**Background**
Research groups and factory pilot lines want a full-size bipedal humanoid robot that works where people work, at their benches and with their tools. They write their own control software, so they need a machine that moves fast, gives way when touched and can be serviced. We expect to sell 100 a year. We are a small-series machine builder with general machining, sheet-metal, welding, printing and assembly shops. Outside suppliers do casting, forging, moulding, gears, motors, coating and electronics.

**Goals**
- Stand between 1.4 and 1.8 m tall and pass between benches 600 mm apart.
- Weigh 57 kg, so that two people can handle it with a hoist.
- Walk at 1 m/s on level floors and catch itself after a push.
- Bend its knees at least 120° to pick things off the floor.
- Reach at least 650 mm from shoulder to fingertip.
- Carry 10 kg in one hand with the arm hanging, for any time. Lift it on a level forearm for a few seconds, and hold 3 kg there for any time.
- Grip with five-fingered hands.
- See depth ahead, and measure distance beside and behind.

**Constraints**
- It runs for 2 hours on its own 48 V battery. A technician changes the battery within 10 minutes.
- Customers' hand tools have a 20 mm spigot, four M5 threads on a 31.5 mm circle and one 4 mm dowel on that circle. The wrist must accept them.
- No cable may hang outside.
- A button on the body and a radio signal must each cut power to every joint.
- It must be able to hang from a hoist during tests.
- It is used indoors, dry, at 5 to 35 °C.
- Bought and made parts together should cost no more than €40,000 a robot.

---

**What the legs and arms must hold**

I size for 64 kg of robot plus 10 kg in the hand, because 57 kg looks hard to reach. With all of it on one bent leg and the load line a full 400 mm thigh behind the knee, the knee needs 74 × 9.81 × 0.4 = 290 N m. Standing on the tip of the toe, 143 mm ahead of the ankle, needs 74 × 9.81 × 0.143 = 104 N m. A catching step of 60° in 0.2 s averages 5 rad/s and peaks near 10.

On a level forearm the 10 kg hangs 195 mm from the wrist's pitch axis. That is 19 N m, or about 20 with the hand. With the arm straight out, the load is 631 mm from the shoulder: 62 N m, and about 76 with the arm's own weight.

**Joints that give way**

Low gearing lets a touched joint turn its motor, and lets motor current stand for torque. A 100:1 gear on the knee's rotor would reflect (100/36)² = 7.7 times the inertia of 36:1. Going down to 15:1 gives only 12 N m × 15 × 0.89 = 160 N m, too little for the knee. So knee, hip pitch and hip roll get 36:1, for 380 N m peak and 100 rated. Hip yaw and waist get 15:1. Both reach 12 rad/s.

These are single-stage cycloids, which leave the middle free for cables. The wrists, forearms and neck need a 50 mm drum, so they take 100:1 strain waves and yield less.

Twenty-eight joints share three drive sizes: 9 of 116 × 74 mm, 12 of 72 × 56 mm and 7 of 50 × 41.5 mm. A drive for each joint would save some mass. The cost aim decides against it: three sizes make batches of 700 to 1,200 a year at 100 robots.

In each drive one crossed-roller bearing carries the output. On the large size twelve M4 bolts at 6.5 kN hold 12 × 6,500 × 0.15 × 0.054 = 630 N m by friction, with two dowels besides.

**Hips as wide as their drives**

The hip pitch drives lie back to back in the pelvis, with each output face 82 mm from the middle. Beyond it come a 10 mm hub and the 60 mm radius of the cup round the roll drive. The hip therefore can't lie closer than 152 mm, and I set it at 160.

Hips 200 mm apart would cut the roll moment on one leg from about 100 to 62 N m. But they leave 100 − 60 − 10 = 30 mm for a 74 mm drive, so belts would be needed. I keep the direct drives. That puts the hip roll at its rated torque on one leg, with nothing in hand for a load, so its ratio must still rise.

**A thigh held at both ends of the knee**

The thigh is a deep milled channel between the two lugs of a forked hub. At 380 N m of roll the lugs, 69 mm apart, push and pull with 5.5 kN. Straight pull across two bolt holes is only 5,500 / (52.8 × 8) = 13 MPa, but the lugs also bend. Their roots have 5 mm radii and see an estimated 175 MPa, still to be tested. The knee drive is clamped by the frame at its rear and by a 4 mm stay at its output end. The shank forks round it, with an idler bearing on the far side.

**Ankle drives up in the calf**

One medium drive on the ankle's pitch axis gives 84 N m, short of the 104 needed. Two in the calf, with 40 mm cranks and rods to the heel, work together in pitch: 2 × 84 × 46/40 = 193 N m. Opposed, they roll the foot. At 110 and 194 mm below the knee they also have about a sixth of the inertia about the knee that they would have at the ankle. The price is eight rod ends, and two peak torques that can't be had at once.

**Arms and hands**

Seven axes let the elbow move aside while the hand stays put. Shoulder pitch, shoulder roll and elbow have medium drives at 45:1, with 84 N m peak and 28 rated. The wrist has 24 N m peak and 8 rated.

Four fingers hook the payload: 98 N / 4 × 30 mm = 0.74 N m each, of 0.8 rated. Their actuators have self-locking screws, so they hold it without power. The hand bracket has the customers' bolt circle, pilot and dowel hole, and comes off the wrist with the hand.

**Metal inside, plastic outside**

At 100 a year casting or forging tools for so many different links would not pay, so links are milled from 7075. Drive housings are turned from the same alloy. Torso plates and the simpler rings are 6061. This asks for pockets open to the cutter and rounded inner corners.

Covers are mostly sintered nylon, which needs no tool and allows bosses in any direction. Powder parts are paid for by the room they fill, so the large ones cost most. Chest, back, shin and the two thigh shells are therefore moulded in PC-ABS. Aluminium tools suffice, and five of them make eight covers a robot. Those covers need draft and a clear pull, and holes across the pull are drilled afterwards. The head's dome is printed resin, smooth enough for gloss paint.

**Power, cables and stopping**

Thirteen pairs of 21700 cells give 13 × 3.6 = 46.8 V and 468 Wh, a mean of 234 W over two hours. The computer takes 60 W, and the radio, sensors, fans and contactors up to 40.

Fused cables run from driver to driver through the hollow shafts: 6 mm thick down to the knee, 4 mm below it and in the arms, 2.5 mm beyond the elbow. Both legs' cables pass the waist's 17 mm bore without a plug. Two contactors in series feed the drives, and the stop button and the radio stop each have a contact in either coil's supply.

A depth camera hangs under the brow of the head, with a laser scanner behind it. A loop behind the pelvis takes the hoist.

The main bought parts are the motors, reducers, bearings, encoder rings, cells, computer, sensors and finger actuators.

**Building and servicing**

Each drive is built and run in on the bench. The pelvis comes first, then each leg from the hip outward, with the cable threaded before the next joint closes. Torso, arms and hands follow, then the torso's covers and the head. Limb covers go on with their joints. For a battery change, four screws free the back cover. Then the pack is unplugged and its own four screws come out.

**Check against the brief**

- Height: met, 1,600 mm. Width: met only with bent elbows, about 465 mm. Arms that hang straight must spread some 9° to clear the hips, and then take about 620 mm.
- Mass: missed. The links add up to an estimated 63.6 kg against 57. Drives and links must lose 6.6 kg, at some cost in strength; or will you accept 63.6 kg, since a hoist helps anyway?
- Walking and catching: to be tested. The hip and knee speeds allow it, but not together with peak torque. Giving way when touched: not shown; the torque that turns each joint by hand, with its motor's windings open, must be measured.
- Knee: met, 135°. Reach: met, 763 mm.
- 10 kg hanging: to be tested. The drives' ratings allow it on both feet, but the fingers have only 8% in hand, and that if all four pull alike; their nylon may also creep. A jolt could drop the load on a foot, so each finger must hold twice as much, 1.5 N m, with a stronger actuator if need be. Lifting it level: to be tested once the fingers are stronger. The arm's drives allow it for seconds with the load's centre in the palm, elbow 39 of 84 N m and wrist 20 of 24. Holding 3 kg level: met, about 7 of 8 N m at the wrist.
- Five-fingered hands: met.
- Sensing: to be tested. The camera and face ring shade the scanner ahead.
- Two hours: to be tested. About 135 W is left for walking; if it takes more, the pack needs more cells.
- Battery change in 10 minutes: to be tested. The back cover stays tied by the leads of its controls and fan, which need a plug near the cover or enough slack to lay it aside.
- 48 V: met, 46.8 V nominal from 13 cells in series. Tool flange: met, a 20 mm bore, four holes for M5 on 31.5 mm and a 4 mm dowel hole. Hidden cables: met, led through shafts, slots and covers.
- Stops: met, but the drives have no brakes, so the robot sinks when power is cut. Each driver must short its motor's windings when it loses power, so that body and load sink slowly; whether the robot still topples is to be tested over thick mats, with the hoist slack and people clear.
- Hoist: 624 N on the loop pulls its two M6 screws with about 1.8 kN. That is 1,800 / (2 × 20.1) = 45 MPa, where even grade 8.8 yields at 640: met at rest. But the loop lies behind the centre of mass, so the robot hangs leaning forward. For tests upright it needs a second lifting point on the torso. A caught fall is to be tested.
- Indoor use at 5 to 35 °C: to be tested at the warm end.
- Cost: not costed; all parts must be priced against the €40,000 before release. Three drive sizes, most leg pieces shared left and right, and only five moulds serve it.

Other weak spots: the hip swings only 15° inward before its shell meets the pitch drive. Carrying 10 kg in the far hand takes the standing hip above its rated torque, to 100 + 98 × 0.45 = 144 N m with the arm spread to clear the hip. A walk loads each hip about half the time, which heats it like 144 × √0.5 = 102 N m, still above 100. So the hip roll needs a higher ratio, which costs speed, and a long test walk must then confirm it. The elbow bracket sees an estimated 270 MPa at the twist drive's peak, still to be tested. The small drives' output sensor and the holder of the 40 A main fuse must be checked against their data sheets.

The model that follows has none of these changes yet. The shorted windings, the stronger fingers, the hip roll's gearing and the costing hold up its release, and so does the weight unless you accept it.

design.py (build123d, millimetres) builds the pieces and their assembly, and ends with product, the parts list, where each made piece names the folder of its shop programs. Its other words: bodies: what moves as one, the first standing still; joins: how the copies of a body hold; joints: a tree, each at 0 in the pose drawn; loops: pins that close a linkage; couples: gears, screws, belts and cables; cables: drawn only; order: each copy with the way it comes from, and how far; show: about six seconds of the product at work; yearly: how many are made in a year; spec: the ratings, loads, sizes and flows of such a product; drives: what moves each axis; tools: tool points with their payload; balances: it walks, flies, swims or balances; tolerances: datums, sizes and fits that matter, by piece. Part 1 of 5:

FILE: design.py
import math
from bisect import bisect
from dataclasses import dataclass
from functools import cache
from itertools import accumulate

from build123d import *

# Link frames hold for the robot standing with hanging arms: x forward, y to its left, z up.

# ---------------------------------------------------------------- screws and fits
CLEAR = {2: 2.4, 2.5: 2.9, 3: 3.4, 4: 4.5, 5: 5.5, 6: 6.6}  # clearance holes
HEAD = {2: 3.8, 2.5: 4.5, 3: 5.5, 4: 7, 5: 8.5, 6: 10}  # ISO 4762 heads
BUTTON = {2.5: (4.7, 1.4), 3: (5.7, 1.65), 4: (7.6, 2.2), 5: (9.5, 2.75), 6: (10.5, 3.3)}  # ISO 7380 heads
PAN = {2: (4, 1.6), 2.5: (5, 2.1), 2.9: (5.5, 2.4)}  # ISO 7045 and tapping screws
COUNTERBORE = {2: 4.4, 2.5: 5.2, 3: 6.2, 4: 8, 5: 10, 6: 10.5}
PITCH = {2: 0.4, 2.5: 0.45, 3: 0.5, 4: 0.7, 5: 0.8, 6: 1}
SLIP = 0.04  # play of a pilot or bonded seat, taken off the shaft
DOWEL_PLAY, DOWEL_NIP = 0.02, 0.02  # a dowel's hole is so much wider where it slides or is bonded, or narrower where it is pressed
DOWEL_ZONE = 0.02  # an output's two dowels and their holes lie within a zone of this diameter, to each other and to its pilot
NIP = 0.01  # a bearing's seat is so much tighter than its ring
SLIDE = 0.01  # a shaft is so much under a bearing's floating ring
CLAMP = 0.15  # what clamps a crossed roller ring stands so far open, so that it bears on the ring at its narrowest, 0.1 under size
PILOT = 2  # height of a drive's two pilots
LEAD = 0.4  # lead-in chamfer
COVER_PILOT, LEDGE_GAP = 1.2, 0.3  # a rear cover's register; its ledge stays so far off the driver board, which only the stator's posts hold
UP = (Align.CENTER, Align.CENTER, Align.MIN)


# ---------------------------------------------------------------- joint drives
@dataclass(frozen=True)
class Drive:
    """One size of joint drive. Its output face is z = 0 and its body lies toward -z; +x is the way its cable leaves."""
    name: str
    od: float
    bolts: tuple  # through bolts: count, size, circle, length, depth of their heads' seat
    tie: float  # length of the two screws that keep the drive shut off the robot
    nose: float  # diameter inside the bolt heads
    proud: float  # output face above the housing
    lip: float  # depth of the seal
    seal: tuple  # shaft, bore
    roller: tuple  # crossed roller bearing: bore, outside, width
    out: tuple  # output screws: count, size, circle, length, grip
    dowel: float
    spigot: float  # output pilot
    gear: float  # length of the reducer
    motor: tuple  # outside, stack, end winding, stator bore, rotor bore, slots
    ball: tuple  # rotor bearings: name, bore, outside, width
    bore: float  # cable passage
    board: tuple  # gap to the windings, thickness, room for parts, width of the ledge, screw
    floor: float  # of the rear cover
    window: float  # rear pilot
    cable: float
    reach: float  # of the board's sockets, from the axis
    leads: tuple  # the stator's tinned leads: diameter, circle, angles of the three phases, angles of the thermistor's two
    tracks: tuple  # encoders: outside of the output's ring, circle of its sensor; bore and outside of the rotor's ring
    stack_pin: tuple  # two dowels through ring, housing and cover into the link: length, angle
    winding: tuple  # torque constant in N m per A of phase amplitude; rated and peak torque
    nose_ball: tuple = None  # a cycloid's eccentric shaft runs in this bearing in the carrier, and in one rotor bearing behind the motor
    eccentric: tuple = None  # that shaft: its bore inside the carrier's bearing, its shank and the bore in it; the z at which the output shaft steps down inside it
    pilot: float = 1.5  # of the registers inside the drive

    roller_top = property(lambda d: -d.proud - d.lip)
    gear_top = property(lambda d: d.roller_top - d.roller[2])
    gear_end = property(lambda d: d.gear_top - d.gear)
    stack_top = property(lambda d: d.gear_end - 0.5 - d.motor[2])
    stack_end = property(lambda d: d.stack_top - d.motor[1])
    board_face = property(lambda d: d.stack_end - d.motor[2] - d.board[0])
    board_back = property(lambda d: d.board_face - d.board[1])
    ledge = property(lambda d: d.board_back - LEDGE_GAP)
    housing_end = property(lambda d: d.ledge - COVER_PILOT)
    length = property(lambda d: d.floor + d.board[2] - d.board_back)
    split = property(lambda d: d.roller_top - round(d.roller[2] * 0.4))  # where output shaft and carrier meet
    hub_top = property(lambda d: d.gear_end - 0.5)
    hub_end = property(lambda d: d.board_face + 3.4)
    rear_ball = property(lambda d: d.hub_end + 1)  # the rear rotor bearing lies so deep in the hub, over its wave spring
    track_face = property(lambda d: d.board_face + 1.5)
    amps = property(lambda d: [round(torque / d.winding[0]) for torque in d.winding[1:]])  # rated, peak
    sun_end = property(lambda d: d.hub_top - round(d.ball[3] * 0.7))
    web = property(lambda d: d.gear_top - 2)  # the carrier's rear face
    shoulder = property(lambda d: d.eccentric[3] if d.eccentric else d.sun_end)  # of the output shaft
    tie_seat = property(lambda d: d.bolts[1] + 0.2 - d.length)
    board_circle = property(lambda d: d.motor[0] - d.board[3])
    dowel_angle = property(lambda d: 360 / d.out[0] * round(d.out[0] / 4))


LARGE = Drive("Large", 116, (12, 4, 108, 70, 11), 60, 100, 1, 4, (70, 80), (60, 90, 13), (8, 6, 48, 25, 6), 5, 30, 17,
              (100, 18, 5, 75, 62, 24), ("6804", 20, 32, 7), 17, (2.5, 1.6, 4.9, 6, 2.5), 1.5, 66, 6, 14,
              (3, 77, (40, 130, 220), (-35, -41)), (33.6, 27, 62, 68), (60, 90), (0.096, 3.2, 12), ("6805", 25, 37, 7), (23, 36, 29, -50))
MEDIUM = Drive("Medium", 72, (6, 3, 66, 55, 6.5), 45, 60, 1, 2.5, (45, 51), (40, 56, 8), (6, 4, 31.5, 16, 4), 3, 18, 13.5,
               (60, 14, 3.5, 42, 33, 18), ("6802", 15, 24, 5), 12.5, (2.2, 1.6, 4.2, 5, 2), 1.5, 44, 4, 10,
               (1.5, 43.6, (62, 132, 202), (-40, -48)), (33.6, 27, 34.6, 40), (47, 15), (0.115, 0.7, 2.1), ("6803", 17, 26, 5), (15.6, 27, 21, -8))
SMALL = Drive("Small", 50, (6, 2, 45, 40, 4.5), 35, 40.5, 0.5, 2, (28, 33), (25, 36, 5), (4, 3, 18, 10, 2.5), 2, 11, 11,
              (40, 8, 3, 27, 21, 12), ("6700", 10, 15, 4), 8, (2.2, 1.2, 3.6, 4.5, 2), 1.5, 30, 2.5, 6.75,
              (0.8, 28.6, (43, 123, 203), (-40, -50)), (22.6, 16.4, 23.6, 26.6), (36, 120), (0.052, 0.1, 0.3), pilot=1)
SENSE_PIN, PIN_PLAY, LEAD_PROUD = 0.6, 0.3, 0.8  # the thermistor's leads; a lead's play in its plated hole, and how far it stands out for the solder
SHIELD, WAVE_SPRING = 1, 0.8  # the reducer's rear wall; fitted height
STATOR_KEY, KEY_ANGLE, KEY_PLAY = (4, 2), 60, 0.2  # a lug on the stator, in a notch of the housing's shoulder: width, height
ROTOR_KEY, KEYWAY = (3, 10), (1.8, 1.4)  # DIN 6885 A: side, length; how deep it lies in shaft and hub


def circle_of(count, diameter, first=None):
    """Points of a bolt circle; unless told, they straddle the x axis, where the cable runs."""
    first = 180 / count if first is None else first
    return [(diameter / 2 * math.cos(a), diameter / 2 * math.sin(a)) for a in (math.radians(first + 360 * k / count) for k in range(count))]


def bolt_points(d):
    return circle_of(d.bolts[0], d.bolts[2])


def tie_points(d):
    return circle_of(2, d.bolts[2], 0)


def output_points(d):
    return circle_of(d.out[0], d.out[2])


def dowel_points(d):
    return circle_of(2, d.out[2], d.dowel_angle)


def board_points(d):
    return circle_of(2, d.board_circle, 90)


def lead_points(d):
    """The stator's leads and their diameters, as the board has them; its +x is the drive's -x."""
    return [(circle_of(1, d.leads[1], angle)[0], across) for across, angles in ((d.leads[0], d.leads[2]), (SENSE_PIN, d.leads[3])) for angle in angles]


def stack_points(d):
    return circle_of(2, d.bolts[2], d.stack_pin[1])


def stack_holes(d):
    bores(bolt_points(d) + tie_points(d), CLEAR[d.bolts[1]], 0, -d.length)
    bores(stack_points(d), d.bolts[1] + DOWEL_PLAY, 0, -d.length)


def turned(outline):
    """The half section of a turned piece, from (diameter, z) corners."""
    with BuildSketch(Plane.XZ) as half:
        Polygon(*[(dia / 2, z) for dia, z in outline], align=None)
    return half.sketch


def bores(points, diameter, top, end, plane=Plane.XY, mode=Mode.SUBTRACT):
    """Holes (or, added, bosses) at points of a plane, between two heights above it."""
    with Locations(*[plane.location * Pos(x, y, min(top, end)) for x, y in points]):
        Cylinder(diameter / 2, abs(top - end), align=UP, mode=mode)


def bosses(points, diameter, top, end, plane=Plane.XY):
    bores(points, diameter, top, end, plane, Mode.ADD)


def block(x0, x1, y0, y1, z0, z1, plane=Plane.XY, mode=Mode.ADD):
    with Locations(plane.location * Pos((x0 + x1) / 2, (y0 + y1) / 2, (z0 + z1) / 2)):
        Box(abs(x1 - x0), abs(y1 - y0), abs(z1 - z0), mode=mode)


AXIS = [(0, 0)]


def bearing_housing_outline(d):
    top, end, seat, ring, c = -d.proud, d.gear_top - d.pilot + CLAMP, -d.bolts[4], d.roller[1] - NIP, LEAD
    return [(d.seal[1] + 2 * c, top), (d.nose - 2 * c, top), (d.nose, top - c), (d.nose, seat), (d.od - SLIP - 2 * c, seat), (d.od - SLIP, seat - c), (d.od - SLIP, end),
            (ring + 2 * c, end), (ring, end + c), (ring, d.roller_top), (d.seal[1], d.roller_top), (d.seal[1], top - c)]


def make_bearing_housing(d):
    with BuildPart() as housing:
        revolve(turned(bearing_housing_outline(d)), Axis.Z)
        bores(bolt_points(d), CLEAR[d.bolts[1]], -d.bolts[4], -d.length)
        bores(tie_points(d), d.bolts[1], -d.bolts[4], -d.length)
    return housing.part


def motor_housing_outline(d):
    top, end, neck, od, c = d.gear_end + d.pilot, d.housing_end, d.motor[0] - 2, d.od - SLIDE, LEAD
    return [(neck + 2 * c, top), (od - 2 * c, top), (od, top - c), (od, end + c), (od - 2 * c, end),
            (d.motor[0] + 2 * c, end), (d.motor[0], end + c), (d.motor[0], d.stack_top), (neck, d.stack_top), (neck, top - c)]


def make_motor_housing(d):
    with BuildPart() as housing:
        revolve(turned(motor_housing_outline(d)), Axis.Z)
        stack_holes(d)
        cut_slot(Plane.XY.rotated((0, 0, KEY_ANGLE)), d.motor[0] / 2 - 4, d.motor[0] / 2, STATOR_KEY[0] + KEY_PLAY, d.stack_top, d.gear_end + d.pilot)
    return housing.part


def rear_cover_outline(d):
    top, back, spigot, room, c = d.ledge, -d.length, d.motor[0] - SLIP, d.motor[0] - 2 * d.board[3], LEAD
    return [(room, top), (spigot - 2 * c, top), (spigot, top - c), (spigot, d.housing_end), (d.od, d.housing_end), (d.od, back + c), (d.od - 2 * c, back),
            (d.window - SLIP, back), (d.window - SLIP, back - PILOT + c), (d.window - SLIP - 2 * c, back - PILOT), (d.window - 4, back - PILOT), (d.window - 4, back + d.floor), (room, back + d.floor)]


def make_rear_cover(d):
    m = d.bolts[1]
    with BuildPart() as cover:
        revolve(turned(rear_cover_outline(d)), Axis.Z)
        stack_holes(d)
        cut_slot(Plane.XY, d.window / 2 - 4, d.window / 2 + 2, d.cable + 1, -d.length - PILOT, -d.length)  # the cable's way through the pilot
        for x, _ in tie_points(d):  # the tie screws' heads lie in notches
            cut_slot(Plane.XY, x, x * 1.2, COUNTERBORE[m], -d.length, d.tie_seat)
        head, high = PAN[d.board[4]]
        for angle in (90, 270):  # room for the heads of the board's screws
            cut_slot(Plane.XY.rotated((0, 0, angle)), d.board_circle / 2 - 4, d.board_circle / 2, head + 1.6, d.board_back, d.board_back - high - 0.4)
    return cover.part


def output_shaft_outline(d):
    seat, body, shoulder, end, c = d.ball[1] - (DOWEL_PLAY if d.eccentric else SLIDE), d.roller[0] + NIP, d.ball[1] + 2, d.track_face, LEAD
    spigot, split, flare = d.spigot - SLIP, d.split + CLAMP, min(d.cable, (d.spigot - d.bore) / 2 - 0.3)
    return [(d.bore + flare, PILOT), (spigot - 2 * c, PILOT), (spigot, PILOT - c), (spigot, 0), (d.seal[0] - 2 * c, 0), (d.seal[0], -c), (d.seal[0], d.roller_top),
            (body, d.roller_top), (body, split + c), (body - 2 * c, split), (shoulder, split), (shoulder, d.shoulder), (seat, d.shoulder), (seat, end + 0.3), (seat - 0.6, end),
            (d.bore, end), (d.bore, PILOT - flare)]


def make_output_shaft(d):
    with BuildPart() as shaft:
        revolve(turned(output_shaft_outline(d)), Axis.Z)
        bores(output_points(d), CLEAR[d.out[1]], 0, d.split)
        bores(dowel_points(d), d.dowel + DOWEL_PLAY, 0, d.split)
        cut_slot(Plane.XY, d.bore / 4, d.spigot / 2 + 2, d.cable + 1, 0, PILOT)  # the cable's way through the pilot
    return shaft.part


def rotor_hub_outline(d):
    seat, ball, rib, c = d.motor[4] - SLIP, d.ball[2] - NIP, d.ball[2] - 2, 0.3
    front, rear = d.sun_end - d.ball[3], d.rear_ball + d.ball[3]
    if d.eccentric:  # it only carries the magnets, on the eccentric's shank
        bore = d.eccentric[1]
        return [(bore + 2 * c, d.hub_top), (seat + 3, d.hub_top), (seat + 3, d.stack_top), (seat, d.stack_top), (seat, d.hub_end + c), (seat - 2 * c, d.hub_end), (bore + 2 * c, d.hub_end), (bore, d.hub_end + c), (bore, d.hub_top - c)]
    return [(ball + 2 * c, d.hub_top), (seat + 3, d.hub_top), (seat + 3, d.stack_top), (seat, d.stack_top), (seat, d.hub_end + c), (seat - 2 * c, d.hub_end),
            (ball + 2 * c, d.hub_end), (ball, d.hub_end + c), (ball, rear), (rib, rear), (rib, front), (ball, front), (ball, d.hub_top - c)]


def make_rotor_hub(d):
    with BuildPart() as hub:
        revolve(turned(rotor_hub_outline(d)), Axis.Z)
        if d.eccentric:
            block(0, d.eccentric[1] / 2 + KEYWAY[1], -ROTOR_KEY[0] / 2, ROTOR_KEY[0] / 2, d.hub_top, d.hub_end, mode=Mode.SUBTRACT)
        if d is LARGE:
            bores(circle_of(10, 49), 9.5, 0, -d.length)  # lightening holes
    return hub.part


def make_driver_board(d):
    """The bare board; its power side, z = thickness, looks to the rear."""
    with BuildPart() as board:
        Cylinder(d.motor[0] / 2 - 0.3, d.board[1], align=UP)
        bores(AXIS, d.bore + 1, 0, d.board[1])
        bores(board_points(d), d.board[4] + 0.2, 0, d.board[1])
        for point, across in lead_points(d):
            bores([point], across + PIN_PLAY, 0, d.board[1])
    return board.part


def make_thermal_pad(d):
    """It lies between the board's switches and the floor of the rear cover."""
    return make_ring(d.window - 2, d.motor[0] - 2 * d.board[3] - 0.5, d.board_back - (2.3 if d is LARGE else 1), d.floor - d.length)


def make_ledge_pad(d):
    """The small board has its switches underneath, and sheds its heat through two of these, between its rim and the rear cover's ledge. Drawn as fitted"""
    with BuildPart() as pad:
        add(make_ring(d.motor[0] - 2 * d.board[3], d.motor[0] - 1, d.board_back, d.ledge))
        block(-d.od, PAN[d.board[4]][0] / 2 + 1, -d.od, d.od, 0, -d.length, mode=Mode.SUBTRACT)
    return pad.part


def make_ring(bore, outside, top, end):
    with BuildPart() as ring:
        revolve(turned([(bore, top), (outside, top), (outside, end), (bore, end)]), Axis.Z)
    return ring.part


def make_roller_ring(d, outer):
    """The V is the rollers' track; the row of rollers is drawn as a ridge on the inner ring."""
    bore, outside, width = d.roller
    track, top, end, v = (bore + outside) / 2, d.roller_top, d.gear_top, width / 4
    mid, gap = (top + end) / 2, 0.5 if outer else -0.5
    edge = outside if outer else bore
    with BuildPart() as ring:
        revolve(turned([(edge, top), (track + gap, top), (track + gap, mid + v), (track + 2 * v + max(gap, 0), mid), (track + gap, mid - v), (track + gap, end), (edge, end)]), Axis.Z)
    return ring.part


def make_ball_ring(size, outer):
    """Balls and shields are drawn with the outer ring, the balls as a bead that runs in the inner ring's track."""
    bore, outside, width = size
    land, ball = bore + 0.32 * (outside - bore), 0.18 * (outside - bore) + 0.6
    with BuildPart() as ring:
        add(make_ring(land + 0.4, outside, width, 0) if outer else make_ring(bore, land, width, 0))
        with Locations((0, 0, width / 2)):
            Torus((bore + outside) / 4, ball / 2 - 0.05 * outer, mode=Mode.ADD if outer else Mode.SUBTRACT)
    return ring.part


def gear_circles(d):
    """The input where it passes the rear wall, as wide as the eccentrics with their rollers; and the ring inside its pins or teeth."""
    return d.eccentric[1] + 2 if d.eccentric else d.ball[2], d.roller[1] - 4


def make_reducer_ring(d):
    """Its rear wall seals on the input, and keeps the grease from the motor."""
    front, rear, (cam, teeth), wall = d.roller[1] - SLIP, d.motor[0] - 2 - SLIP, gear_circles(d), d.gear_end + SHIELD
    with BuildPart() as ring:
        revolve(turned([(teeth, d.gear_top), (front, d.gear_top), (front, d.gear_top - d.pilot), (d.od - SLIP, d.gear_top - d.pilot), (d.od - SLIP, d.gear_end + d.pilot),
                        (rear, d.gear_end + d.pilot), (rear, d.gear_end), (cam, d.gear_end), (cam, wall), (teeth, wall)]), Axis.Z)
        stack_holes(d)
    return ring.part


def make_reducer_output(d):
    """The carrier with its pins and two cycloid discs, drawn without their lobes and throw, or the strain wave's flexspline."""
    cam, teeth = gear_circles(d)
    web, hole, end = d.web, d.nose_ball[2] - 3 if d.eccentric else d.ball[1] + 3, d.gear_end + SHIELD + 0.3
    with BuildPart() as carrier:
        revolve(turned([(hole, d.split), (d.roller[0] - SLIP, d.split), (d.roller[0] - SLIP, d.gear_top), (d.seal[0], d.gear_top), (d.seal[0], web), (hole, web)]), Axis.Z)
        if d is SMALL:
            revolve(turned([(d.seal[0] - 2, web + 1), (teeth - 0.4, web + 1), (teeth - 0.4, end), (teeth - 1.4, end), (teeth - 1.4, web), (d.seal[0] - 2, web)]), Axis.Z)
        else:
            bosses(circle_of(d.out[0], (cam + teeth) / 2 - 1, 0), d.dowel + 2, web, end)
            for top, under in ((web - 0.5, (web + end) / 2 - 0.1), ((web + end) / 2 - 0.4, end)):
                add(make_ring(cam + 0.4, teeth - 0.6, top, under))
            bores(AXIS, d.nose_ball[2], web, web + d.nose_ball[3])
        bosses(dowel_points(d), d.dowel, d.out[4] / 2 + 0.5, d.split)
        bores(output_points(d), d.out[1], d.split, web)
    return carrier.part


def key_plane(d):
    """The floor of the rotor's keyway, ahead of the rear bearing."""
    return Plane((d.eccentric[1] / 2 - KEYWAY[0], 0, d.hub_top - 2 - ROTOR_KEY[1] / 2), Z, X)


def make_eccentric(d):
    """One hardened shaft from the carrier's bearing, through both discs and the rotor, to the rear bearing: the discs' push goes through no joint."""
    (hole, shank, room, _), (_, nose, _, wide), cam, seat = d.eccentric, d.nose_ball, gear_circles(d)[0] - SLIP, d.rear_ball + d.ball[3]
    with BuildPart() as shaft:
        revolve(turned([(hole, d.web + wide), (nose - SLIDE, d.web + wide), (nose - SLIDE, d.web), (nose + 2.5, d.web), (nose + 2.5, d.web - 1), (cam, d.web - 1), (cam, d.hub_top), (shank - SLIP, d.hub_top),
                        (shank - SLIP, d.hub_end + LEAD), (shank - 2 * LEAD, d.hub_end), (d.ball[2] - NIP, d.hub_end), (d.ball[2] - NIP, seat), (room, seat), (room, d.web - 4), (hole, d.web - 4)]), Axis.Z)
        reach = (ROTOR_KEY[1] - ROTOR_KEY[0]) / 2
        cut_slot(key_plane(d), -reach, reach, ROTOR_KEY[0], 0, ROTOR_KEY[0])
    return shaft.part


def make_rotor_key():
    with BuildPart() as key:
        with BuildSketch():
            SlotOverall(ROTOR_KEY[1], ROTOR_KEY[0])
        extrude(amount=ROTOR_KEY[0])
    return key.part


def make_wave_generator(d):
    """Its push is balanced; its shank is bonded into the rotor hub with retaining compound."""
    across, top, end, hole, shank = gear_circles(d)[1] - 2, d.web - 1, d.gear_end + SHIELD + 0.3, d.ball[1] + 3, d.ball[2] - SLIP
    with BuildPart() as gear:
        revolve(turned([(hole, top), (across, top), (across, end), (shank, end), (shank, d.sun_end + 0.2), (hole, d.sun_end + 0.2)]), Axis.Z)
    return gear.part


def make_stator(d):
    outside, _, wind, bore, _, slots = d.motor
    a, b, c = outside - 4, bore + 2, wind * 0.3
    top, end = d.stack_top, d.stack_end
    with BuildPart() as stator:
        revolve(turned([(bore, top), (b, top), (b, top + wind - c), (b + 2 * c, top + wind), (a - 2 * c, top + wind), (a, top + wind - c), (a, top), (outside - SLIP, top),
                        (outside - SLIP, end), (a, end), (a, end - wind + c), (a - 2 * c, end - wind), (b + 2 * c, end - wind), (b, end - wind + c), (b, end), (bore, end)]), Axis.Z)
        with Locations((0, 0, top + wind), (0, 0, end - wind)):  # between the coils
            with PolarLocations((a + b) / 4, slots):
                Box((a - b) / 2 + 1, 1, wind * 1.5, mode=Mode.SUBTRACT)
        block(a / 2 - 1, outside / 2 - 0.2, -STATOR_KEY[0] / 2, STATOR_KEY[0] / 2, top, top + STATOR_KEY[1], Plane.XY.rotated((0, 0, KEY_ANGLE)))
        for (x, y), across in lead_points(d):  # they pass the driver board, and are soldered on its open side
            bosses([(-x, y)], across, end, d.board_back - LEAD_PROUD)
        bosses(board_points(d), PAN[d.board[4]][0], end, d.board_face)  # two posts with inserts, potted with the leads and faced to height, carry the board
        bores(board_points(d), d.board[4], d.board_face, end)
    return stator.part


def make_rotor(d):
    return make_ring(d.motor[4], d.motor[3] - 1.2, d.stack_top, d.stack_end)


def make_seal(d):
    """A lip seal: its case is pressed into the bearing housing, its lip runs on the output shaft. Drawn as fitted, without its squeeze"""
    shaft, bore = d.seal
    top, end, mid = -d.proud, d.roller_top + 0.4, (shaft + bore) / 2
    with BuildPart() as seal:
        revolve(turned([(mid - 1, top), (bore, top), (bore, end), (mid + 1, end), (mid + 1, top - 0.7), (shaft, end), (shaft, end + 0.6)]), Axis.Z)
    return seal.part


def make_rotor_target(d):
    """A steel cup on the hub's end, whose rim has a pair of poles for each of the motor's."""
    (_, _, bore, outside), top = d.tracks, d.stack_end - 0.2
    with BuildPart() as ring:
        add(make_ring(d.motor[4], outside, top, d.hub_end))
        add(make_ring(bore, outside, top, d.track_face))
    return ring.part


def make_output_target(d):
    """Two nonius tracks of fine poles, whose field ends a millimetre away. Its hub backs the wave spring, and its disc runs 0.4 clear of the rotor."""
    with BuildPart() as ring:
        add(make_ring(d.ball[1] + SLIP, d.tracks[0], d.hub_end - 0.4, d.track_face))
        add(make_ring(d.ball[1] + SLIP, d.ball[1] + 3, d.rear_ball - WAVE_SPRING, d.track_face))
    return ring.part


def make_wave_spring(d):
    """Drawn as fitted; it bears on the inner ring only."""
    return make_ring(d.ball[1] + 0.1, d.ball[1] + 0.3 * (d.ball[2] - d.ball[1]), d.rear_ball, d.rear_ball - WAVE_SPRING)


def lead_in(plane, diameter):
    """Chamfers the mouth of a bore that runs into the plane's +z side."""
    add(Solid.make_cone(diameter / 2 + LEAD, diameter / 2, LEAD, plane), mode=Mode.SUBTRACT)


def cut_output_seat(d, plane, thick, sunk=True, inner=False):
    """What a link needs to sit on a drive's output: pilot bore, dowel holes and sunk screws. The link lies on the plane's +z side."""
    _, m, _, _, grip = d.out
    bores(AXIS, d.spigot, 0, thick, plane)
    if not inner:  # no chamfer mill reaches the inside of a fork
        lead_in(plane, d.spigot)
    bores(output_points(d), CLEAR[m], 0, thick, plane)
    bores(dowel_points(d), d.dowel + DOWEL_PLAY, 0, thick, plane)
    if sunk and thick > grip:
        bores(output_points(d), COUNTERBORE[m], grip, thick, plane)


def cut_drive_seat(d, plane, thick, window=None, hands=(1,)):
    """What a link needs to carry a drive whose output face is the plane: the pilot window, the dowels' holes and the bolts' threads. hands: -1 for the link's mirror image."""
    bores(AXIS, d.window, -d.length, -d.length - (window or thick), plane)
    lead_in(plane.offset(-d.length).reverse(), d.window)
    bores(bolt_points(d), d.bolts[1], -d.length, -d.length - thick, plane)
    bores([(x, hand * y) for x, y in stack_points(d) for hand in hands], d.bolts[1] + DOWEL_PLAY, -d.length, -d.length - thick, plane)


def cut_slot(plane, x0, x1, width, z0, z1):
    """A round-ended cable slot along the plane's x axis."""
    with BuildSketch(plane.offset(min(z0, z1))) as slot:
        with Locations(((x0 + x1) / 2, 0)):
            SlotCenterToCenter(abs(x1 - x0), width)
    extrude(slot.sketch, abs(z1 - z0), mode=Mode.SUBTRACT)


# ---------------------------------------------------------------- screws
@cache
def make_screw(standard, m, length):
    with BuildPart() as screw:
        point = 0.8 * m if standard == "TAPPING" else 0.24 * m
        shank = [(0, -length), (m - point, -length), (m, point / (1 if standard == "TAPPING" else 2) - length), (m, 0)]
        if standard == "ISO4762":
            high, head = m, [(HEAD[m], 0), (HEAD[m], 0.9 * m), (HEAD[m] - 0.2 * m, m)]
        elif standard in ("ISO7045", "TAPPING"):
            across, high = PAN[m]
            head = [(across, 0), (across, 0.45 * high), (0.6 * across, high)]
        else:
            across, high = BUTTON[m]
            head = [(across, 0), (across, 0.15 * high), (0.85 * across, 0.6 * high), (0.55 * across, high)]
        revolve(turned([*shank, *head, (0, head[-1][1])]), Axis.Z)
        with BuildSketch(Plane.XY.offset(head[-1][1])):
            RegularPolygon(0.4 * m, 6)
        extrude(amount=-0.55 * high, mode=Mode.SUBTRACT)
    return screw.part


@cache
def make_pin(diameter, length):
    with BuildPart() as pin:
        c = diameter / 10
        revolve(turned([(0, 0), (diameter - 2 * c, 0), (diameter, c), (diameter, length - c), (diameter - 2 * c, length), (0, length)]), Axis.Z)
    return pin.part


PULL_THREAD = {8: (5, 8), 10: (6, 10), 12: (6, 12)}  # ISO 8735: size, depth
KNURL, KNURL_PLAY = (0.2, 2), 0.1  # a hinge pin's end stands so far over size, for this length; its holes are so much over size


def make_pull_pin(diameter, length):
    m, deep = PULL_THREAD[diameter]
    with BuildPart() as pin:
        add(make_pin(diameter, length))
        bores(AXIS, m, length, length - deep - 1)
    return pin.part


def make_hinge_pin(diameter, length):
    with BuildPart() as pin:
        add(make_pin(diameter, length))
        bosses(AXIS, diameter + KNURL[0], length - KNURL[1], length - diameter / 10)
    return pin.part


# ---------------------------------------------------------------- skeleton
X, Y, Z = Vector(1, 0, 0), Vector(0, 1, 0), Vector(0, 0, 1)
LEFT, RIGHT = 1, -1
HIP_Y, THIGH, SHANK, ANKLE_HEIGHT = 160, 400, 396, 50
SHOULDER_Y, SHOULDER_Z, UPPER_ARM, FOREARM, WRIST_LINK = 188, 457, 272, 164, 75
CROWN = 754  # above the hip axis
SIDE = Plane((0, 0, 0), X, -Y)  # side outlines are drawn in x and z


def seat(origin, axis, cable):
    """The output face of a drive, in the frame of a piece."""
    return Plane(origin, cable, axis)


def facing(origin, outward):
    return Plane(origin, z_dir=outward)


def radial(angle, radius, z):
    out = Vector(math.cos(math.radians(angle)), math.sin(math.radians(angle)), 0)
    return facing(out * radius + Z * z, out)


def outline(corners):
    """A face through corners (u, v) or (u, v, radius)."""
    with BuildSketch() as face:
        Polygon(*[c[:2] for c in corners], align=None)
        for c in corners:
            if len(c) > 2:
                fillet(face.vertices().sort_by_distance((*c[:2], 0))[0], c[2])
    return face.sketch


def prism(corners, plane, z0, z1, mode=Mode.ADD):
    extrude(plane.offset(z0) * outline(corners), z1 - z0, dir=plane.z_dir, mode=mode)


def slab(corners, y0, y1, mode=Mode.ADD):
    """A side outline in x and z, between two values of y."""
    prism(corners, SIDE, -y1, -y0, mode)


def across(points, diameter, y0, y1, mode=Mode.SUBTRACT):
    """Holes or drums along y, at points in x and z."""
    bores(points, diameter, -y0, -y1, SIDE, mode)


def mirrored(corners):
    """Closes a half outline, which is symmetric about its first axis."""
    return [*corners, *[(c[0], -c[1], *c[2:]) for c in reversed(corners) if c[1]]]


# ---------------------------------------------------------------- sculpted covers
WALL, SEAM = 2.5, 0.15  # SEAM: half the gap between two covers
WELL, WELL_BOSS, WELL_GRIP, WELL_THREAD = 6.6, 10.5, 2.5, 7.5  # round the covers' M3 screws
LINE = (0.8, 0.5)  # a seam within one cover: width, depth
PILOT_HOLE = 2.3  # for tapping screws
DRAFT, WALL_DRAFT, SEAM_DRAFT = (math.tan(math.radians(angle)) for angle in (0.6, 1, 1.5))  # moulded covers: ears and rims, flat walls, flanks at the parting
EAR = 6  # half the width of a moulded cover's screw ear
LIMITER = (3.2, 4.5)  # a metal sleeve in each hole of a moulded cover takes the screw's force
CUP, CUP_FLANGE, CUP_GRIP, CUP_FLOOR, CUP_ROOM = 7.6, (9.6, 0.5), 3.5, 1, COUNTERBORE[3]  # where a screw goes through the wall itself, a flanged cup does; CUP_GRIP: from its foot to its flange
CUP_HOLE, CUP_TOP = CUP + 0.4, CUP_GRIP + CUP_FLANGE[1]
SCREW_CUP = [(CLEAR[3], 0), (CUP - 0.6, 0), (CUP, 0.3), (CUP, CUP_GRIP), (CUP_FLANGE[0], CUP_GRIP), (CUP_FLANGE[0], CUP_TOP - 0.3), (CUP_FLANGE[0] - 0.6, CUP_TOP), (CLEAR[3], CUP_TOP)]


def oval(z, back, front, half, n_back, n_front):
    """A section that is an ellipse where n is 2, and fuller where it is more."""
    mid, reach, points = (back + front) / 2, (front - back) / 2, []
    for k in range(28):
        c, s = math.cos(t := math.radians(360 * (k + 0.5) / 28 + 180)), math.sin(t)
        n = n_front if c > 0 else n_back
        r = (abs(c) ** n + abs(s) ** n) ** (-1 / n)
        points.append(Vector(mid + reach * r * c, half * r * s, z))
    return Wire([Edge.make_spline(points, periodic=True, parameters=list(range(29)))])


def parted(z, back, front, half, n_back, n_front):
    """An oval in two halves, which leave y = 0 with draft."""
    mid, reach, points = (back + front) / 2, (front - back) / 2, []
    for k in range(17):
        c, s = math.cos(t := math.radians(180 * k / 16)), math.sin(t)
        n = n_front if c > 0 else n_back
        r = (abs(c) ** n + abs(s) ** n) ** (-1 / n)
        points.append((mid + (reach - half * r * s * SEAM_DRAFT) * r * c, half * r * s))
    return Wire([Edge.make_spline([Vector(x, side * y, z) for x, y in points], parameters=list(range(17))) for side in (LEFT, RIGHT)])


def blended(z, points, blend, sharp=()):
    """Arcs through a ring of corners and middles; each corner that isn't sharp is blended."""
    count = len(points) // 2
    arcs = [Edge.make_three_point_arc(*[(*points[(2 * k + i) % len(points)], z) for i in range(3)]) for k in range(count)]
    ends = [[(arc @ t, arc % t) for t in ((k not in sharp) * blend / arc.length, 0.5, 1 - (k + 1 not in sharp) * blend / arc.length)] for k, arc in enumerate(arcs)]
    edges = []
    for k, (side, following) in enumerate(zip(ends, ends[1:] + ends[:1]), 1):
        (p, out), (q, on) = side[2], following[0]
        edges.append(Edge.make_three_point_arc(*[point for point, _ in side]))
        if k not in sharp:
            edges.append(Edge.make_bezier(p, p + out * blend * 0.6, q - on * blend * 0.6, q))
    return Wire(edges)


def boxed(z, front, front_x, front_y, half, back_x, back_y, back, blend):
    """A section of four crowned sides that meet in blended creases at (front_x, front_y) and (back_x, back_y)."""
    mid = (front_x + back_x) / 2
    return blended(z, [(front_x, -front_y), (front, 0), (front_x, front_y), (mid, half), (back_x, back_y), (back, 0), (back_x, -back_y), (mid, -half)], blend)


def creased(z, front, front_x, front_y, half, back_x, back_y, back, blend):
    """The same with flanks that are widest at x = 0, and leave it with draft."""
    ahead, behind = (Edge.make_tangent_arc((0, half), (math.copysign(1, x), -SEAM_DRAFT), (x, y)) @ 0.5 for x, y in ((front_x, front_y), (back_x, back_y)))
    flank = [(front_x, front_y), (ahead.X, ahead.Y), (0, half), (behind.X, behind.Y), (back_x, back_y)]
    return blended(z, [(front_x, -front_y), (front, 0), *flank, (back, 0), *[(x, -y) for x, y in flank[:0:-1]]], blend, (2, 5))


INWARD = {**dict.fromkeys((oval, parted), (0, 1, -1, -1, 0, 0)), **dict.fromkeys((boxed, creased), (0, -1, -0.9, -0.9, -1, 0.9, -0.9, 1, -0.3))}


def even(rows, count):
    """Rows at even steps, on curves that pass through the given ones and never overshoot them."""
    steps = [math.hypot(b[0] - a[0], max(abs(v - u) for u, v in zip(a[1:5], b[1:5]))) for a, b in zip(rows, rows[1:])]
    rates = [[(v - u) / h for u, v in zip(a, b)] for a, b, h in zip(rows, rows[1:], steps)]
    slopes = [rates[0], *([2 * p * q / (p + q) if p * q > 0 else 0 for p, q in zip(a, b)] for a, b in zip(rates, rates[1:])), rates[-1]]
    run, out = [0, *accumulate(steps)], []
    for i in range(count):
        s = run[-1] * i / (count - 1)
        k = min(bisect(run, s) - 1, len(steps) - 1)
        t, h = (s - run[k]) / steps[k], steps[k]
        out.append([(1 + 2 * t) * (1 - t) ** 2 * a + t * (1 - t) ** 2 * h * p + t * t * (3 - 2 * t) * b + t * t * (t - 1) * h * q for a, b, p, q in zip(rows[k], rows[k + 1], slopes[k], slopes[k + 1])])
    return out


@cache
def skin(section, rows, wall=0.0, shut=(False, False), count=16):
    """A smooth solid through rows that rise in z. With wall: the room inside it, which runs out past an end that isn't shut."""
    rows = even(rows, count)
    if wall:
        first, last = rows[0][0] + wall, rows[-1][0] - wall
        inset = []
        for k, row in enumerate(rows):
            a, b = rows[max(k - 1, 0)], rows[min(k + 1, len(rows) - 1)]
            lean = [(q - p) / (b[0] - a[0]) for p, q in zip(a, b)]
            sink = sum(-s * w / math.hypot(1, s) for s, w in zip(lean[1:4], INWARD[section][1:4])) / 3  # a sloping wall's inside lies along its normal
            inset.append([row[0] + wall * sink, *(v + w * wall * (math.hypot(1, s) - abs(s * sink)) for v, w, s in zip(row[1:], INWARD[section][1:], lean[1:]))])
        rows = [row for row in inset if (row[0] >= first or not shut[0]) and (row[0] <= last or not shut[1])]
        for end, inner, reach in ((0, 1, first - wall - 1), (-1, -2, last + wall + 1)):
            if not shut[end]:
                t = (reach - rows[end][0]) / (rows[end][0] - rows[inner][0])
                rows[end] = [u + (u - v) * t for u, v in zip(rows[end], rows[inner])]
    return Solid.make_loft([section(*row) for row in rows])


def seam_round(section, rows, z):
    """What a seam takes out of a skin at that height."""
    wide, deep = LINE
    row = min(even(rows, 400), key=lambda row: abs(row[0] - z))
    core = Face(section(z - wide, *(v + deep * w for v, w in zip(row[1:], INWARD[section][1:]))))
    return Solid.make_cylinder(70, wide, Plane((0, 0, z - wide / 2))).cut(Solid.extrude(core, Z * 2 * wide))


def seam_along(line, plane, body):
    """What a seam takes out of a body's face that looks along the plane's normal; it follows the edge of the sketch line."""
    wide, deep = LINE
    with BuildSketch() as band:
        add(line)
        offset(amount=wide)
        add(line, mode=Mode.SUBTRACT)
    return Solid.extrude(plane * band.sketch.face(), plane.z_dir * 40).cut(Pos(plane.z_dir * -deep) * body)


def hollow(room, wells, others=()):
    """Takes the room out of a cover, leaving a boss round each screw's well."""
    stays = [Solid.make_cylinder(WELL_BOSS / 2, 90, plane) for plane in wells] + list(others)
    add(room.cut(*stays) if stays else room, mode=Mode.SUBTRACT)
    for plane in wells:
        bores(AXIS, CLEAR[3], -1, WELL_GRIP, plane)
        bores(AXIS, WELL, WELL_GRIP, 90, plane)


def ear(well, pull, lap):
    """A drafted strip along the pull, from a screw to a moulded cover's wall."""
    plane, ends = Plane(well.origin, pull, well.z_dir), []
    for x in (-EAR, 120):
        half, under, over = EAR + x * DRAFT, (lap - x) * DRAFT, WELL_GRIP + x * DRAFT
        ends.append(Wire.make_polygon([plane.from_local_coords((x, y, z)) for y, z in ((-half, under), (half, under), (half, over), (-half, over))]))
    return Solid.make_loft(ends, ruled=True)


def drill_ears(wells):
    """The limiter's hole in each ear, and the driver's in the wall over it."""
    for plane in wells:
        bores(AXIS, LIMITER[1], -1, WELL_GRIP + 1, plane)
        bores(AXIS, WELL, WELL_GRIP + 1, 90, plane)


def make_limiter():
    return make_ring(*LIMITER, WELL_GRIP, 0)


def make_screw_cup():
    with BuildPart() as cup:
        revolve(turned(SCREW_CUP), Axis.Z)
        bores(AXIS, CUP_ROOM, CUP_FLOOR, CUP_TOP)
    return cup.part


def tap_wells(wells, depth=WELL_THREAD):
    for plane in wells:
        bores(AXIS, 3, 0.5, -depth, plane)


def keep_side(x, side):
    """Parts a cover at x, and keeps the front (1) or the rear (-1)."""
    block(x + side * SEAM, x - side * 300, -300, 300, -600, 800, mode=Mode.SUBTRACT)


def drum(radius, edge, z0, z1, plane=Plane.XY, both=False):
    """A cylinder whose edge at z0, or both, is rounded."""
    corners = [(0, z0), (radius, z0, edge), (radius, z1, edge) if both else (radius, z1), (0, z1)]
    return plane * Solid.revolve((Plane.XZ * outline(corners)).face(), 360, Axis.Z)


# ---------------------------------------------------------------- pelvis
WEB, PELVIS_TOP, PELVIS_PLATE, PELVIS_NECK = 8, 106, 9, 22  # WEB and PELVIS_NECK are half widths
PELVIS_HALF, PELVIS_FRONT, PELVIS_RIM, PELVIS_SLOPE, LOOP_X = 68, 65, 112, 5, -114
HIP_PITCH = {s: seat((0, s * (WEB + LARGE.length), 0), Y * s, Z) for s in (LEFT, RIGHT)}
WAIST_Z = PELVIS_TOP + LARGE.length
WAIST = seat((0, 0, WAIST_Z), Z, X)
PELVIS_WELLS = {end: [facing((end * 42, s * PELVIS_NECK, 72), Y * s) for s in (LEFT, RIGHT)] for end in (1, -1)}
R_LARGE, R_MEDIUM = LARGE.od / 2, MEDIUM.od / 2
LOOP_SEAT, LOOP_TONGUE, LOOP_SCREWS, LOOP_GRIP = -52, (17, 63, 90), [(y, 70) for y in (-9, 9)], 8  # the lifting loop's tongue: half width, foot, top


def make_pelvis_frame():
    under = PELVIS_TOP - PELVIS_PLATE
    with BuildPart() as frame:
        slab([(-52, 61, 4), (52, 61, 4), (52, under, 6.5), (60, under), (60, PELVIS_TOP), (-60, PELVIS_TOP), (-60, under), (-52, under, 6.5)], -PELVIS_NECK, PELVIS_NECK)
        bores(AXIS, LARGE.od, 0, PELVIS_TOP, mode=Mode.INTERSECT)
        bosses(AXIS, LARGE.od, under, PELVIS_TOP)
        across(AXIS, LARGE.od, -WEB, WEB, Mode.ADD)
        block(-52, 52, -WEB, WEB, 0, under)
        for plane in HIP_PITCH.values():
            cut_drive_seat(LARGE, plane, WEB)
        cut_drive_seat(LARGE, WAIST, PELVIS_PLATE)
        slab([(-9, 0), (9, 0), (9, 66), (32, 66, 6.5), (32, under, 6.5), (-32, under, 6.5), (-32, 66, 6.5), (-9, 66)], -PELVIS_NECK, PELVIS_NECK, Mode.SUBTRACT)  # both legs' cables
        tap_wells(PELVIS_WELLS[1] + PELVIS_WELLS[-1])
        bores(LOOP_SCREWS, 6, LOOP_SEAT, LOOP_SEAT + 15, Plane.YZ)
    return frame.part


def pelvis_rim(x):
    return PELVIS_RIM + (PELVIS_FRONT - x) * math.tan(math.radians(PELVIS_SLOPE))


def make_pelvis_loop():
    """The robot is lifted and tethered by it; its tongue passes the rear cover and is bolted to the frame."""
    front, (half, foot, top) = -PELVIS_FRONT - 2 * SEAM, LOOP_TONGUE
    with BuildPart() as loop:
        prism(mirrored([(-20, PELVIS_HALF - 0.6), (LOOP_X, PELVIS_HALF - 12, 50)]), Plane.XY, 60, 130)
        slab([(front, foot), (front, pelvis_rim(front) - 0.3), (LOOP_X - 2, pelvis_rim(LOOP_X) - 0.3), (LOOP_X - 2, 121), (-80, 90, 60), (-67, foot)], -80, 80, Mode.INTERSECT)
        prism(mirrored([(-71, PELVIS_HALF - 24, 8.5), (LOOP_X + 10, PELVIS_HALF - 25, 22)]), Plane.XY, 50, 140, Mode.SUBTRACT)
        block(front, LOOP_SEAT, -half, half, foot, top)
        bores(LOOP_SCREWS, CLEAR[6], LOOP_SEAT, -80, Plane.YZ)
        bores(LOOP_SCREWS, COUNTERBORE[6], LOOP_SEAT - LOOP_GRIP, -80, Plane.YZ)
    return loop.part


@cache
def pelvis_cover():
    def trough(wall):
        r = PELVIS_FRONT - wall
        with BuildPart() as body:
            slab([(-r, -r, r - 0.5), (r, -r, r - 0.5), (r, pelvis_rim(r) - wall), (-r, pelvis_rim(-r) - wall)], wall - PELVIS_HALF, PELVIS_HALF - wall)
            fillet(body.faces().filter_by(Axis.Y).edges(), 4 - wall)
        return body.part

    with BuildPart() as cover:
        add(trough(0))
        hollow(trough(WALL), PELVIS_WELLS[1] + PELVIS_WELLS[-1])
        across(AXIS, LARGE.od + 1.5, -80, 80)
        bores(AXIS, LARGE.od + 5, PELVIS_TOP - 4, 140)
    return cover.part


def make_pelvis_front_cover():
    with BuildPart() as cover:
        add(pelvis_cover())
        keep_side(0, 1)
    return cover.part


def make_pelvis_rear_cover():
    with BuildPart() as cover:
        add(pelvis_cover())
        keep_side(0, -1)
        half, foot, top = LOOP_TONGUE
        block(-PELVIS_FRONT - 1, LOOP_SEAT - 8, -half - 0.5, half + 0.5, foot - 0.5, top + 0.5, mode=Mode.SUBTRACT)
    return cover.part


SLEEVE_BORE, SLEEVE_STEP = LARGE.od + 0.1, 146
WAIST_SLEEVE = [(SLEEVE_BORE + 0.8, 194), (121.2, 194), (122, 193.6), (122, SLEEVE_STEP + 1.2), (119.6, SLEEVE_STEP), (119.6, PELVIS_TOP), (SLEEVE_BORE + 0.8, PELVIS_TOP), (SLEEVE_BORE, PELVIS_TOP + 0.4), (SLEEVE_BORE, 193.6)]


def make_waist_sleeve():
    with BuildPart() as sleeve:
        revolve(turned(WAIST_SLEEVE), Axis.Z)
    return sleeve.part


# ---------------------------------------------------------------- hip; the origin is where its three axes meet
HIP_FACE, HIP_HUB, HIP_STRAP, HIP_DISC = WEB + LARGE.length - HIP_Y, 10, 36, 12
HIP_PLATE, HIP_CUP, HIP_SADDLE = 10, (116.4, 120.4, -28), (40, -66)  # cup: bore, outside, rim; saddle: half width, and the y at which it is so wide
HIP_SEAM, HIP_DRUM, HIP_NOTCH, BAND_TOP, YAW_Z, PLATE = 20, 63, -54, -128, -150, 8
HIP_BACK = HIP_SEAM - LARGE.length - HIP_PLATE
HIP_IN = seat((0, HIP_FACE, 0), Y, -X)
HIP_ROLL = seat((HIP_SEAM, 0, 0), X, -Y)
HIP_LINK_IN = seat((HIP_SEAM, 0, 0), X, -Z)
HIP_YAW = seat((0, 0, YAW_Z), -Z, X)
HIP_LINK_Z = YAW_Z + LARGE.length + PLATE / 2
HIP_DRUM_WELLS = [facing((HIP_BACK, y, z), -X) for y, z in circle_of(3, 88, 0)]
HIP_WELLS = {end: [radial(s * angle, R_LARGE, HIP_LINK_Z) for s in (1, -1)] for end, angle in ((1, 30), (-1, 150))}
HIP_ADDUCTION = 15

ADDUCTED = Plane(Rot(HIP_ADDUCTION, 0, 0) * HIP_IN.location)
HIP_ROWS = ((BAND_TOP, -68, 68, 68, 2, 2), (-95, -68, 68, 67.5, 2, 2.15), (-50, -67, 67, 66, 2.1, 2.5), (0, -66, 66, 65, 2.3, 3.1), (22, -66, 66, 61.2, 2.4, 3.4),
            (42, -64, 64, 49.6, 2.6, 3.6), (56, -60, 59, 33, 2.8, 3.6), (62.8, -55, 52, 16.8, 3, 3.6), (64.7, -50, 44, 6, 3, 3.6))


def make_hip_bracket():
    """A cup round the roll drive spreads the pitch torque over all its bolts, and a deep saddle joins the cup to the strap."""
    (bore, outside, rim), (half, shoulder), seat_x = HIP_CUP, HIP_SADDLE, HIP_BACK + HIP_PLATE
    with BuildPart() as bracket:
        across(AXIS, 2 * HIP_STRAP, HIP_FACE, HIP_FACE + HIP_HUB, Mode.ADD)
        block(HIP_BACK, 0, HIP_FACE, HIP_FACE + HIP_HUB, -HIP_STRAP, HIP_STRAP)
        with BuildSketch() as saddle:
            add(outline(mirrored([(HIP_FACE, HIP_STRAP), (shoulder, half), (-30, half)])))
            Circle(outside / 2)
            fillet(saddle.vertices().filter_by_position(Axis.X, shoulder + 1, 0), 5.5)
        extrude(Plane.YZ.offset(HIP_BACK) * saddle.sketch, rim - HIP_BACK, dir=X)
        bores(AXIS, bore, seat_x, rim, Plane.YZ)
        cut_output_seat(LARGE, HIP_IN, HIP_HUB)
        cut_drive_seat(LARGE, HIP_ROLL, HIP_PLATE)
        cut_slot(HIP_IN, 0, -HIP_BACK + 5, 7, 0, 7.5)  # the cable's groove, which goes round the saddle's outer corner
        cut_slot(HIP_ROLL, 0, -HIP_FACE + 5, 7, -LARGE.length - 1, -LARGE.length - HIP_PLATE)
        cut_slot(HIP_ROLL, -shoulder, -HIP_FACE + 5, 7, 7 - LARGE.length, -LARGE.length - HIP_PLATE)
        tap_wells(HIP_DRUM_WELLS, HIP_PLATE)
    return bracket.part


def make_hip_drum():
    with BuildPart() as cover:
        add(drum(HIP_DRUM, 5, HIP_BACK - 4.5, HIP_SEAM - 1, Plane.YZ))
        hollow(drum(HIP_DRUM - WALL, 2.5, HIP_BACK - 2, HIP_SEAM, Plane.YZ), HIP_DRUM_WELLS)
        block(HIP_BACK - 0.5, HIP_SEAM, -HIP_DRUM - 1, -42, -HIP_SADDLE[0] - 2, HIP_SADDLE[0] + 2, mode=Mode.SUBTRACT)  # the bracket's way in
    return cover.part


def make_hip_link():
    top, thick = YAW_Z + LARGE.length + HIP_DISC, 12
    with BuildPart() as link:
        bosses(AXIS, 76, HIP_SEAM, HIP_SEAM + thick, Plane.YZ)
        prism([(-36, 0), (36, 0), (40, top, 5.5), (46, top), (46, top - 4), (-46, top - 4), (-46, top), (-40, top, 5.5)], Plane.YZ, HIP_SEAM, HIP_SEAM + thick)
        prism([(-33, -16), (33, -16), (37, top, 5.5), (43, top), (43, top - 4), (-43, top - 4), (-43, top), (-37, top, 5.5)], Plane.YZ, HIP_SEAM + thick, HIP_SEAM + thick + 5)  # the pitch torque bends the leg here
        bosses(AXIS, LARGE.od, top, top - HIP_DISC)
        cut_output_seat(LARGE, HIP_LINK_IN, thick + 5)
        cut_drive_seat(LARGE, HIP_YAW, HIP_DISC - 2.5, window=HIP_DISC)
        cut_slot(HIP_LINK_IN, 0, -top, 7, 0, LARGE.od / 2 - HIP_SEAM + 1)
        tap_wells(HIP_WELLS[1] + HIP_WELLS[-1])
    return link.part


@cache
def hip_shell():
    with BuildPart() as shell:
        add(skin(oval, HIP_ROWS, count=20))
        hollow(skin(oval, HIP_ROWS, WALL, (False, True), 20), HIP_WELLS[1] + HIP_WELLS[-1])
    return shell.part


def make_hip_front_shell(side):
    with BuildPart() as shell:
        add(hip_shell())
        keep_side(HIP_SEAM, 1)
        bores(AXIS, 76, -20, HIP_HUB + 3.5, ADDUCTED)  # clears the pitch hub when the leg swings inward
        if side == RIGHT:
            mirror(about=Plane.XZ, mode=Mode.REPLACE)
    return shell.part


def make_hip_rear_shell(side):
    with BuildPart() as shell:
        add(hip_shell())
        keep_side(HIP_SEAM, -1)
        block(-100, 100, -100, 100, HIP_NOTCH, 100, mode=Mode.SUBTRACT)
        bores(AXIS, 2 * HIP_DRUM + 2, -100, 100, Plane.YZ)
        bores(AXIS, 76, -20, HIP_HUB + 1.5, ADDUCTED)
        prism(mirrored([(HIP_FACE - 1, HIP_STRAP + 1), (HIP_SADDLE[1], HIP_SADDLE[0] + 1), (0, HIP_SADDLE[0] + 1)]), Plane(Rot(HIP_ADDUCTION, 0, 0) * Plane.YZ.location), HIP_BACK - 1, 0, Mode.SUBTRACT)
        bores(AXIS, LARGE.nose + 4, -20, 1, ADDUCTED)  # clears the pitch drive when the leg swings inward
        if side == RIGHT:
            mirror(about=Plane.XZ, mode=Mode.REPLACE)
    return shell.part


THIGH_BAND = [(SLEEVE_BORE + 0.8, BAND_TOP - 0.5), (132.2, BAND_TOP - 0.5), (133, BAND_TOP - 0.9), (133, YAW_Z + 0.9), (132.2, YAW_Z + 0.5), (128, YAW_Z + 0.5),
              (128, BAND_TOP - 6), (SLEEVE_BORE, BAND_TOP - 6), (SLEEVE_BORE, BAND_TOP - 0.9)]


def make_thigh_band():
    with BuildPart() as band:
        revolve(turned(THIGH_BAND), Axis.Z)
    return band.part


# ---------------------------------------------------------------- thigh; both legs have the same pieces from here down
KNEE_Y, KNEE_DRUM, KNEE_PLATE, CAP_D, CAP_THICK = 41.5, 63.5, 6, 90, 9.5
KNEE_BEARING, KNEE_BOSS = ("6805", 25, 37, 7), (42, 8.5)  # the boss round its seat: diameter, height
THIGH_IN = seat((0, 0, YAW_Z), -Z, X)
KNEE_TILT = 22  # the thigh's beam leaves the knee forward of its axis
KNEE = seat((0, KNEE_Y, -THIGH), Y, (math.sin(math.radians(KNEE_TILT)), 0, math.cos(math.radians(KNEE_TILT))))
KNEE_BACK = KNEE_Y - LARGE.length
BEAM, BEAM_FLOOR, BEAM_REAR = KNEE_Y - LARGE.bolts[4], 4, -2  # the beam is a channel: its half width, level with the seat of the knee drive's bolts; its floor; its back, above the knee
LUG, LUG_HALF, LUG_END, LUG_ROOT, LUG_PLAY, THIGH_HUB, HUB_FLAT = 8, 33, -202, 5, 0.05, 12, -39  # the hub's fork; LUG_ROOT: radius
BEAM_SIDE = [(-LUG_HALF, YAW_Z - THIGH_HUB), (LUG_HALF, YAW_Z - THIGH_HUB), (LUG_HALF, -198, 20), (56, -255, 60), (56, -350), (50.5, -362), (BEAM_REAR, -362), (BEAM_REAR, -275, 80), (-LUG_HALF, -204, 20)]
BEAM_ROOM = [(-21, YAW_Z), (21, YAW_Z), (21, -199, 8), (32, -206, 12), (52, -256, 56), (52, -326, 8), (2, -326, 8), (2, -274, 84), (-25, -211, 8), (-21, -201, 8)]
KNEE_EAR = [(-17.5, -360), (-17.5, -341, 4), (-11, -335.5, 10), (19, -334.5, 20), (34, -339.5, 20), (50.5, -356.5, 4), (50.5, -380)]
STAY, STAY_SCREWS = 4, [(5, -334), (18, -335), (31, -339), (43, -346)]  # its thickness
STAY_BOLTS = bolt_points(LARGE)[:2] + bolt_points(LARGE)[-2:]  # the knee drive's bolts that go through it
STAY_SIDE = [(-23, -359), (-28, -349, 4), (-12, -338, 10), (-1, -327, 6), (34, -329, 15), (53, -344, 10), (54.8, -384, 3), (47, -387), (0, -THIGH)]
THIGH_BOLTS = [(x, z) for x in (-27, 27) for z in (-174, -194)]
THIGH_ROWS = ((-408, -20, 61, 39, 5, 5), (-385, -24, 66, 39.5, 5, 5), (-345, -24, 70, 40.2, 5, 5), (-315, -18, 72, 42.5, 4.2, 4), (-285, -20, 73, 47, 3.6, 3.4), (-250, -34, 73, 53.5, 3, 2.9),
              (-212, -56, 72.5, 60.5, 2.5, 2.5), (-180, -66.5, 70.5, 65, 2.2, 2.2), (YAW_Z - 0.5, -67, 67.5, 66.5, 2, 2))
THIGH_WELLS = {s: [facing((HUB_FLAT, s * 9, YAW_Z - 8), -X), facing((56, s * (BEAM - 8), -338), X)] for s in (LEFT, RIGHT)}


def make_thigh_hub():
    """A fork: its two lugs take the hip's roll moment as a push and a pull."""
    under, outer = YAW_Z - THIGH_HUB, BEAM + LUG
    with BuildPart() as hub:
        bosses(AXIS, 84, YAW_Z, under)
        prism(mirrored([(LUG_HALF, outer), (-LUG_HALF, outer)]), Plane.XY, LUG_END, YAW_Z)
        for s in (LEFT, RIGHT):
            block(-50, 50, s * outer, s * 50, YAW_Z, under, mode=Mode.SUBTRACT)
        block(HUB_FLAT, -50, -30, 30, YAW_Z, under, mode=Mode.SUBTRACT)
        gap = BEAM + LUG_PLAY
        prism([(-gap, under, LUG_ROOT), (gap, under, LUG_ROOT), (gap, LUG_END + 1), (gap + LEAD, LUG_END), (-gap - LEAD, LUG_END), (-gap, LUG_END + 1)], Plane.YZ, -50, 50, Mode.SUBTRACT)
        cut_output_seat(LARGE, THIGH_IN, THIGH_HUB + LUG_ROOT)
        across(THIGH_BOLTS, CLEAR[6], -outer, outer)
        tap_wells([wells[0] for wells in THIGH_WELLS.values()])
    return hub.part
